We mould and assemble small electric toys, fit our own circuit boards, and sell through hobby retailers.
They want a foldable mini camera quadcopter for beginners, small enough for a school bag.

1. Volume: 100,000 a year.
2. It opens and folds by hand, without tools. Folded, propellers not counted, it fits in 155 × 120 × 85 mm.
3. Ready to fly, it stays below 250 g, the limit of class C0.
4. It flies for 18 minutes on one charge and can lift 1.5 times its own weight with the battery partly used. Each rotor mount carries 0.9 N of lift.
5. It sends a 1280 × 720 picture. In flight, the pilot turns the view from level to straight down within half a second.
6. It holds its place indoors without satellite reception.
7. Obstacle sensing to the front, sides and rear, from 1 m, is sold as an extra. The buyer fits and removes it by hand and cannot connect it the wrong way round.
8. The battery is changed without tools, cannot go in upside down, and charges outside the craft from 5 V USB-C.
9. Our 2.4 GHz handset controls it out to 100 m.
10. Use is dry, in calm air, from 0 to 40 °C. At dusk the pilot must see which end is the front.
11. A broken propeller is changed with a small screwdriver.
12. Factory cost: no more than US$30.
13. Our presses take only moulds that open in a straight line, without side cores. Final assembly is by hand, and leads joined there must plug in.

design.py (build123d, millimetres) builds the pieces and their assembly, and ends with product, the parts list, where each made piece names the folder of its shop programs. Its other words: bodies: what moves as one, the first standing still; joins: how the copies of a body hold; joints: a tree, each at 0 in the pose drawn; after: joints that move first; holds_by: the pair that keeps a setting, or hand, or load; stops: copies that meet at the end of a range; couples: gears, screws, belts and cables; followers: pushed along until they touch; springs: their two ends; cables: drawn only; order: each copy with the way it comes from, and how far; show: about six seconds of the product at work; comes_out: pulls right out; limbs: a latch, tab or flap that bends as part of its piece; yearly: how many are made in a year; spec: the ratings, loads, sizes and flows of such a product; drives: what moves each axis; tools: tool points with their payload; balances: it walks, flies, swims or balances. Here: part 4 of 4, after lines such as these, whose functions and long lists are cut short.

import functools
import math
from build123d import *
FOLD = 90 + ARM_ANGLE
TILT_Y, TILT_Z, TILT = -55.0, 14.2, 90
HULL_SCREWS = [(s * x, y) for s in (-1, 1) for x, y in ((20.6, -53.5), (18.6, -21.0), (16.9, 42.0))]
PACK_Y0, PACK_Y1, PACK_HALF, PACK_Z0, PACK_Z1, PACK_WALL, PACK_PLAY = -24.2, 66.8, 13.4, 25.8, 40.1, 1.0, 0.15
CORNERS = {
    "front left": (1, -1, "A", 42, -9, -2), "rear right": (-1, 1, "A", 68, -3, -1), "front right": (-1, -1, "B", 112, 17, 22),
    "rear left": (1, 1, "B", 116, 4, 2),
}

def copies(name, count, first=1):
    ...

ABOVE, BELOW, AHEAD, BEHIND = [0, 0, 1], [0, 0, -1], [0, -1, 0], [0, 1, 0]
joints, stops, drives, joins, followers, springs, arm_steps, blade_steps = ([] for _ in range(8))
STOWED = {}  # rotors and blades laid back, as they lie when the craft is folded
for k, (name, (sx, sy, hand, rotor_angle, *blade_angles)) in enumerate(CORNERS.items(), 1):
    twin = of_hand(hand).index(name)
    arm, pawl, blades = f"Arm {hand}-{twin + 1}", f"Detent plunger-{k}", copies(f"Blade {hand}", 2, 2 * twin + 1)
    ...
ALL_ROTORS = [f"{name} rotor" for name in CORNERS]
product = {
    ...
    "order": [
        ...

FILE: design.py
        {
            "group": "main",
            "steps": [
                {"put": ["Main board-1"]}, {"put": ["Sensor socket-1", "Barometer foam-1"], "from": ABOVE, "travel": 5},
                {"put": ["Socket tray-1"], "from": ABOVE, "travel": 8},
                {"put": ["Power plug-1", *copies("Motor socket", 4)], "from": BELOW, "travel": 5},
            ],
        },
        {"put": ["@main"], "from": BELOW, "travel": 18},
        {"put": copies("Board screw", 6), "from": BELOW, "travel": 18},
        *arm_steps,
        {"group": "shell", "steps": [{"put": ["Lower shell-1"]}, {"put": copies("Rear lamp", 2), "from": ABOVE, "travel": 8}]},
        {"put": ["@shell"], "from": BELOW, "travel": 42},
        {"put": copies("Hinge screw", 4) + copies("Hull screw", len(HULL_SCREWS)), "from": BELOW, "travel": 22},
        {"put": ["Camera bracket-1"], "from": BELOW, "travel": 10},
        {"put": copies("Bracket screw", 2), "from": BELOW, "travel": 18},
        {"group": "servo", "steps": [{"put": ["Servo case-1", "Servo output-1"]}, {"put": ["Tilt gear-2"], "from": [1, 0, 0], "travel": 6}]},
        {"group": "camera", "steps": [
            {"put": ["Camera face-1"]}, {"put": ["Camera module-1", "Camera lens-1"], "from": BEHIND, "travel": 6},
            {"put": ["Camera housing-1"], "from": BEHIND, "travel": 8}, {"put": ["Tilt gear-1"], "from": [1, 0, 0], "travel": 6}]},
        # The two gears are meshed by hand and go in together
        {"group": "tilt drive", "steps": [{"put": ["@servo"]}, {"put": ["@camera"], "from": AHEAD, "travel": 12}]},
        {"put": ["@tilt drive"], "from": BELOW, "travel": 20},
        {"put": ["Bracket cap-1"], "from": BELOW, "travel": 12},
        {"put": copies("Cap screw", 2), "from": BELOW, "travel": 14},
        {"group": "belly", "steps": [
            {"put": ["Belly cover-1"]},
            {"group": "video", "steps": [{"put": ["Video board-1"]}, {"put": ["Flow camera-1"], "from": BELOW, "travel": 5}]},
            {"put": ["@video"], "from": ABOVE, "travel": 15}, {"put": copies("Video screw", 2), "from": ABOVE, "travel": 10}]},
        {"put": ["@belly"], "from": BELOW, "travel": 20},
        {"put": copies("Belly screw", 3), "from": BELOW, "travel": 16},
        {"group": "sensor", "steps": [
            {"put": ["Sensor base-1"]},
            {
                "group": "eyes",
                "steps": [
                    {"put": ["Sensor board-1"]}, {"put": [*copies("Emitter", 4), "Receiver-1", "Receiver mirror-1"], "from": ABOVE, "travel": 8},
                    {"put": ["Sensor pins-1"], "from": BELOW, "travel": 5},
                ],
            },
            {"put": ["@eyes"], "from": ABOVE, "travel": 24}, {"put": ["Sensor hood-1"], "from": ABOVE, "travel": 16},
            {"put": copies("Sensor screw", 2), "from": BELOW, "travel": 12}, {"put": ["Sensor cap-1"], "from": AHEAD, "travel": 12}]},
        {"put": ["@sensor"], "from": ABOVE, "travel": 14},
        *blade_steps,
        {"group": "battery", "steps": [
            {"put": ["Battery case-1"]},
            {"group": "cell", "steps": [{"put": ["Cell-1"]}, {"put": ["Power socket-1"], "from": ABOVE, "travel": 6}]},
            {"put": ["@cell"], "from": ABOVE, "travel": 14},
            {"put": ["Charge board-1"], "from": ABOVE, "travel": 10},  # the charging lead is plugged in while the case is open
            {"put": ["Battery lid-1"], "from": ABOVE, "travel": 14}, {"put": copies("Battery screw", 2), "from": ABOVE, "travel": 12}]},
        {"put": ["@battery"], "from": BEHIND, "travel": PACK_Y1 - PACK_Y0},
    ],
    "show": [
        {"move": {**{rotor: 1080 for rotor in ALL_ROTORS}, "camera tilt": TILT}, "seconds": 2, "steady": True},
        {"move": {**{rotor: 1800 for rotor in ALL_ROTORS}, "camera tilt": 0}, "seconds": 1.3, "steady": True},
        {"move": {joint: value + 1800 * (joint in ALL_ROTORS) for joint, value in STOWED.items()}, "seconds": 1},
        {"move": {f"{name} fold": FOLD for name in CORNERS}, "seconds": 1.5},
    ],
    "spec": {
        "grams": 174, "volts": 3.7, "watts": 20, "run_hours": 0.3,
        "loads": [{"on": base, "newtons": 0.9, "way": ABOVE} for base in copies("Motor base", 4)],
    },
}
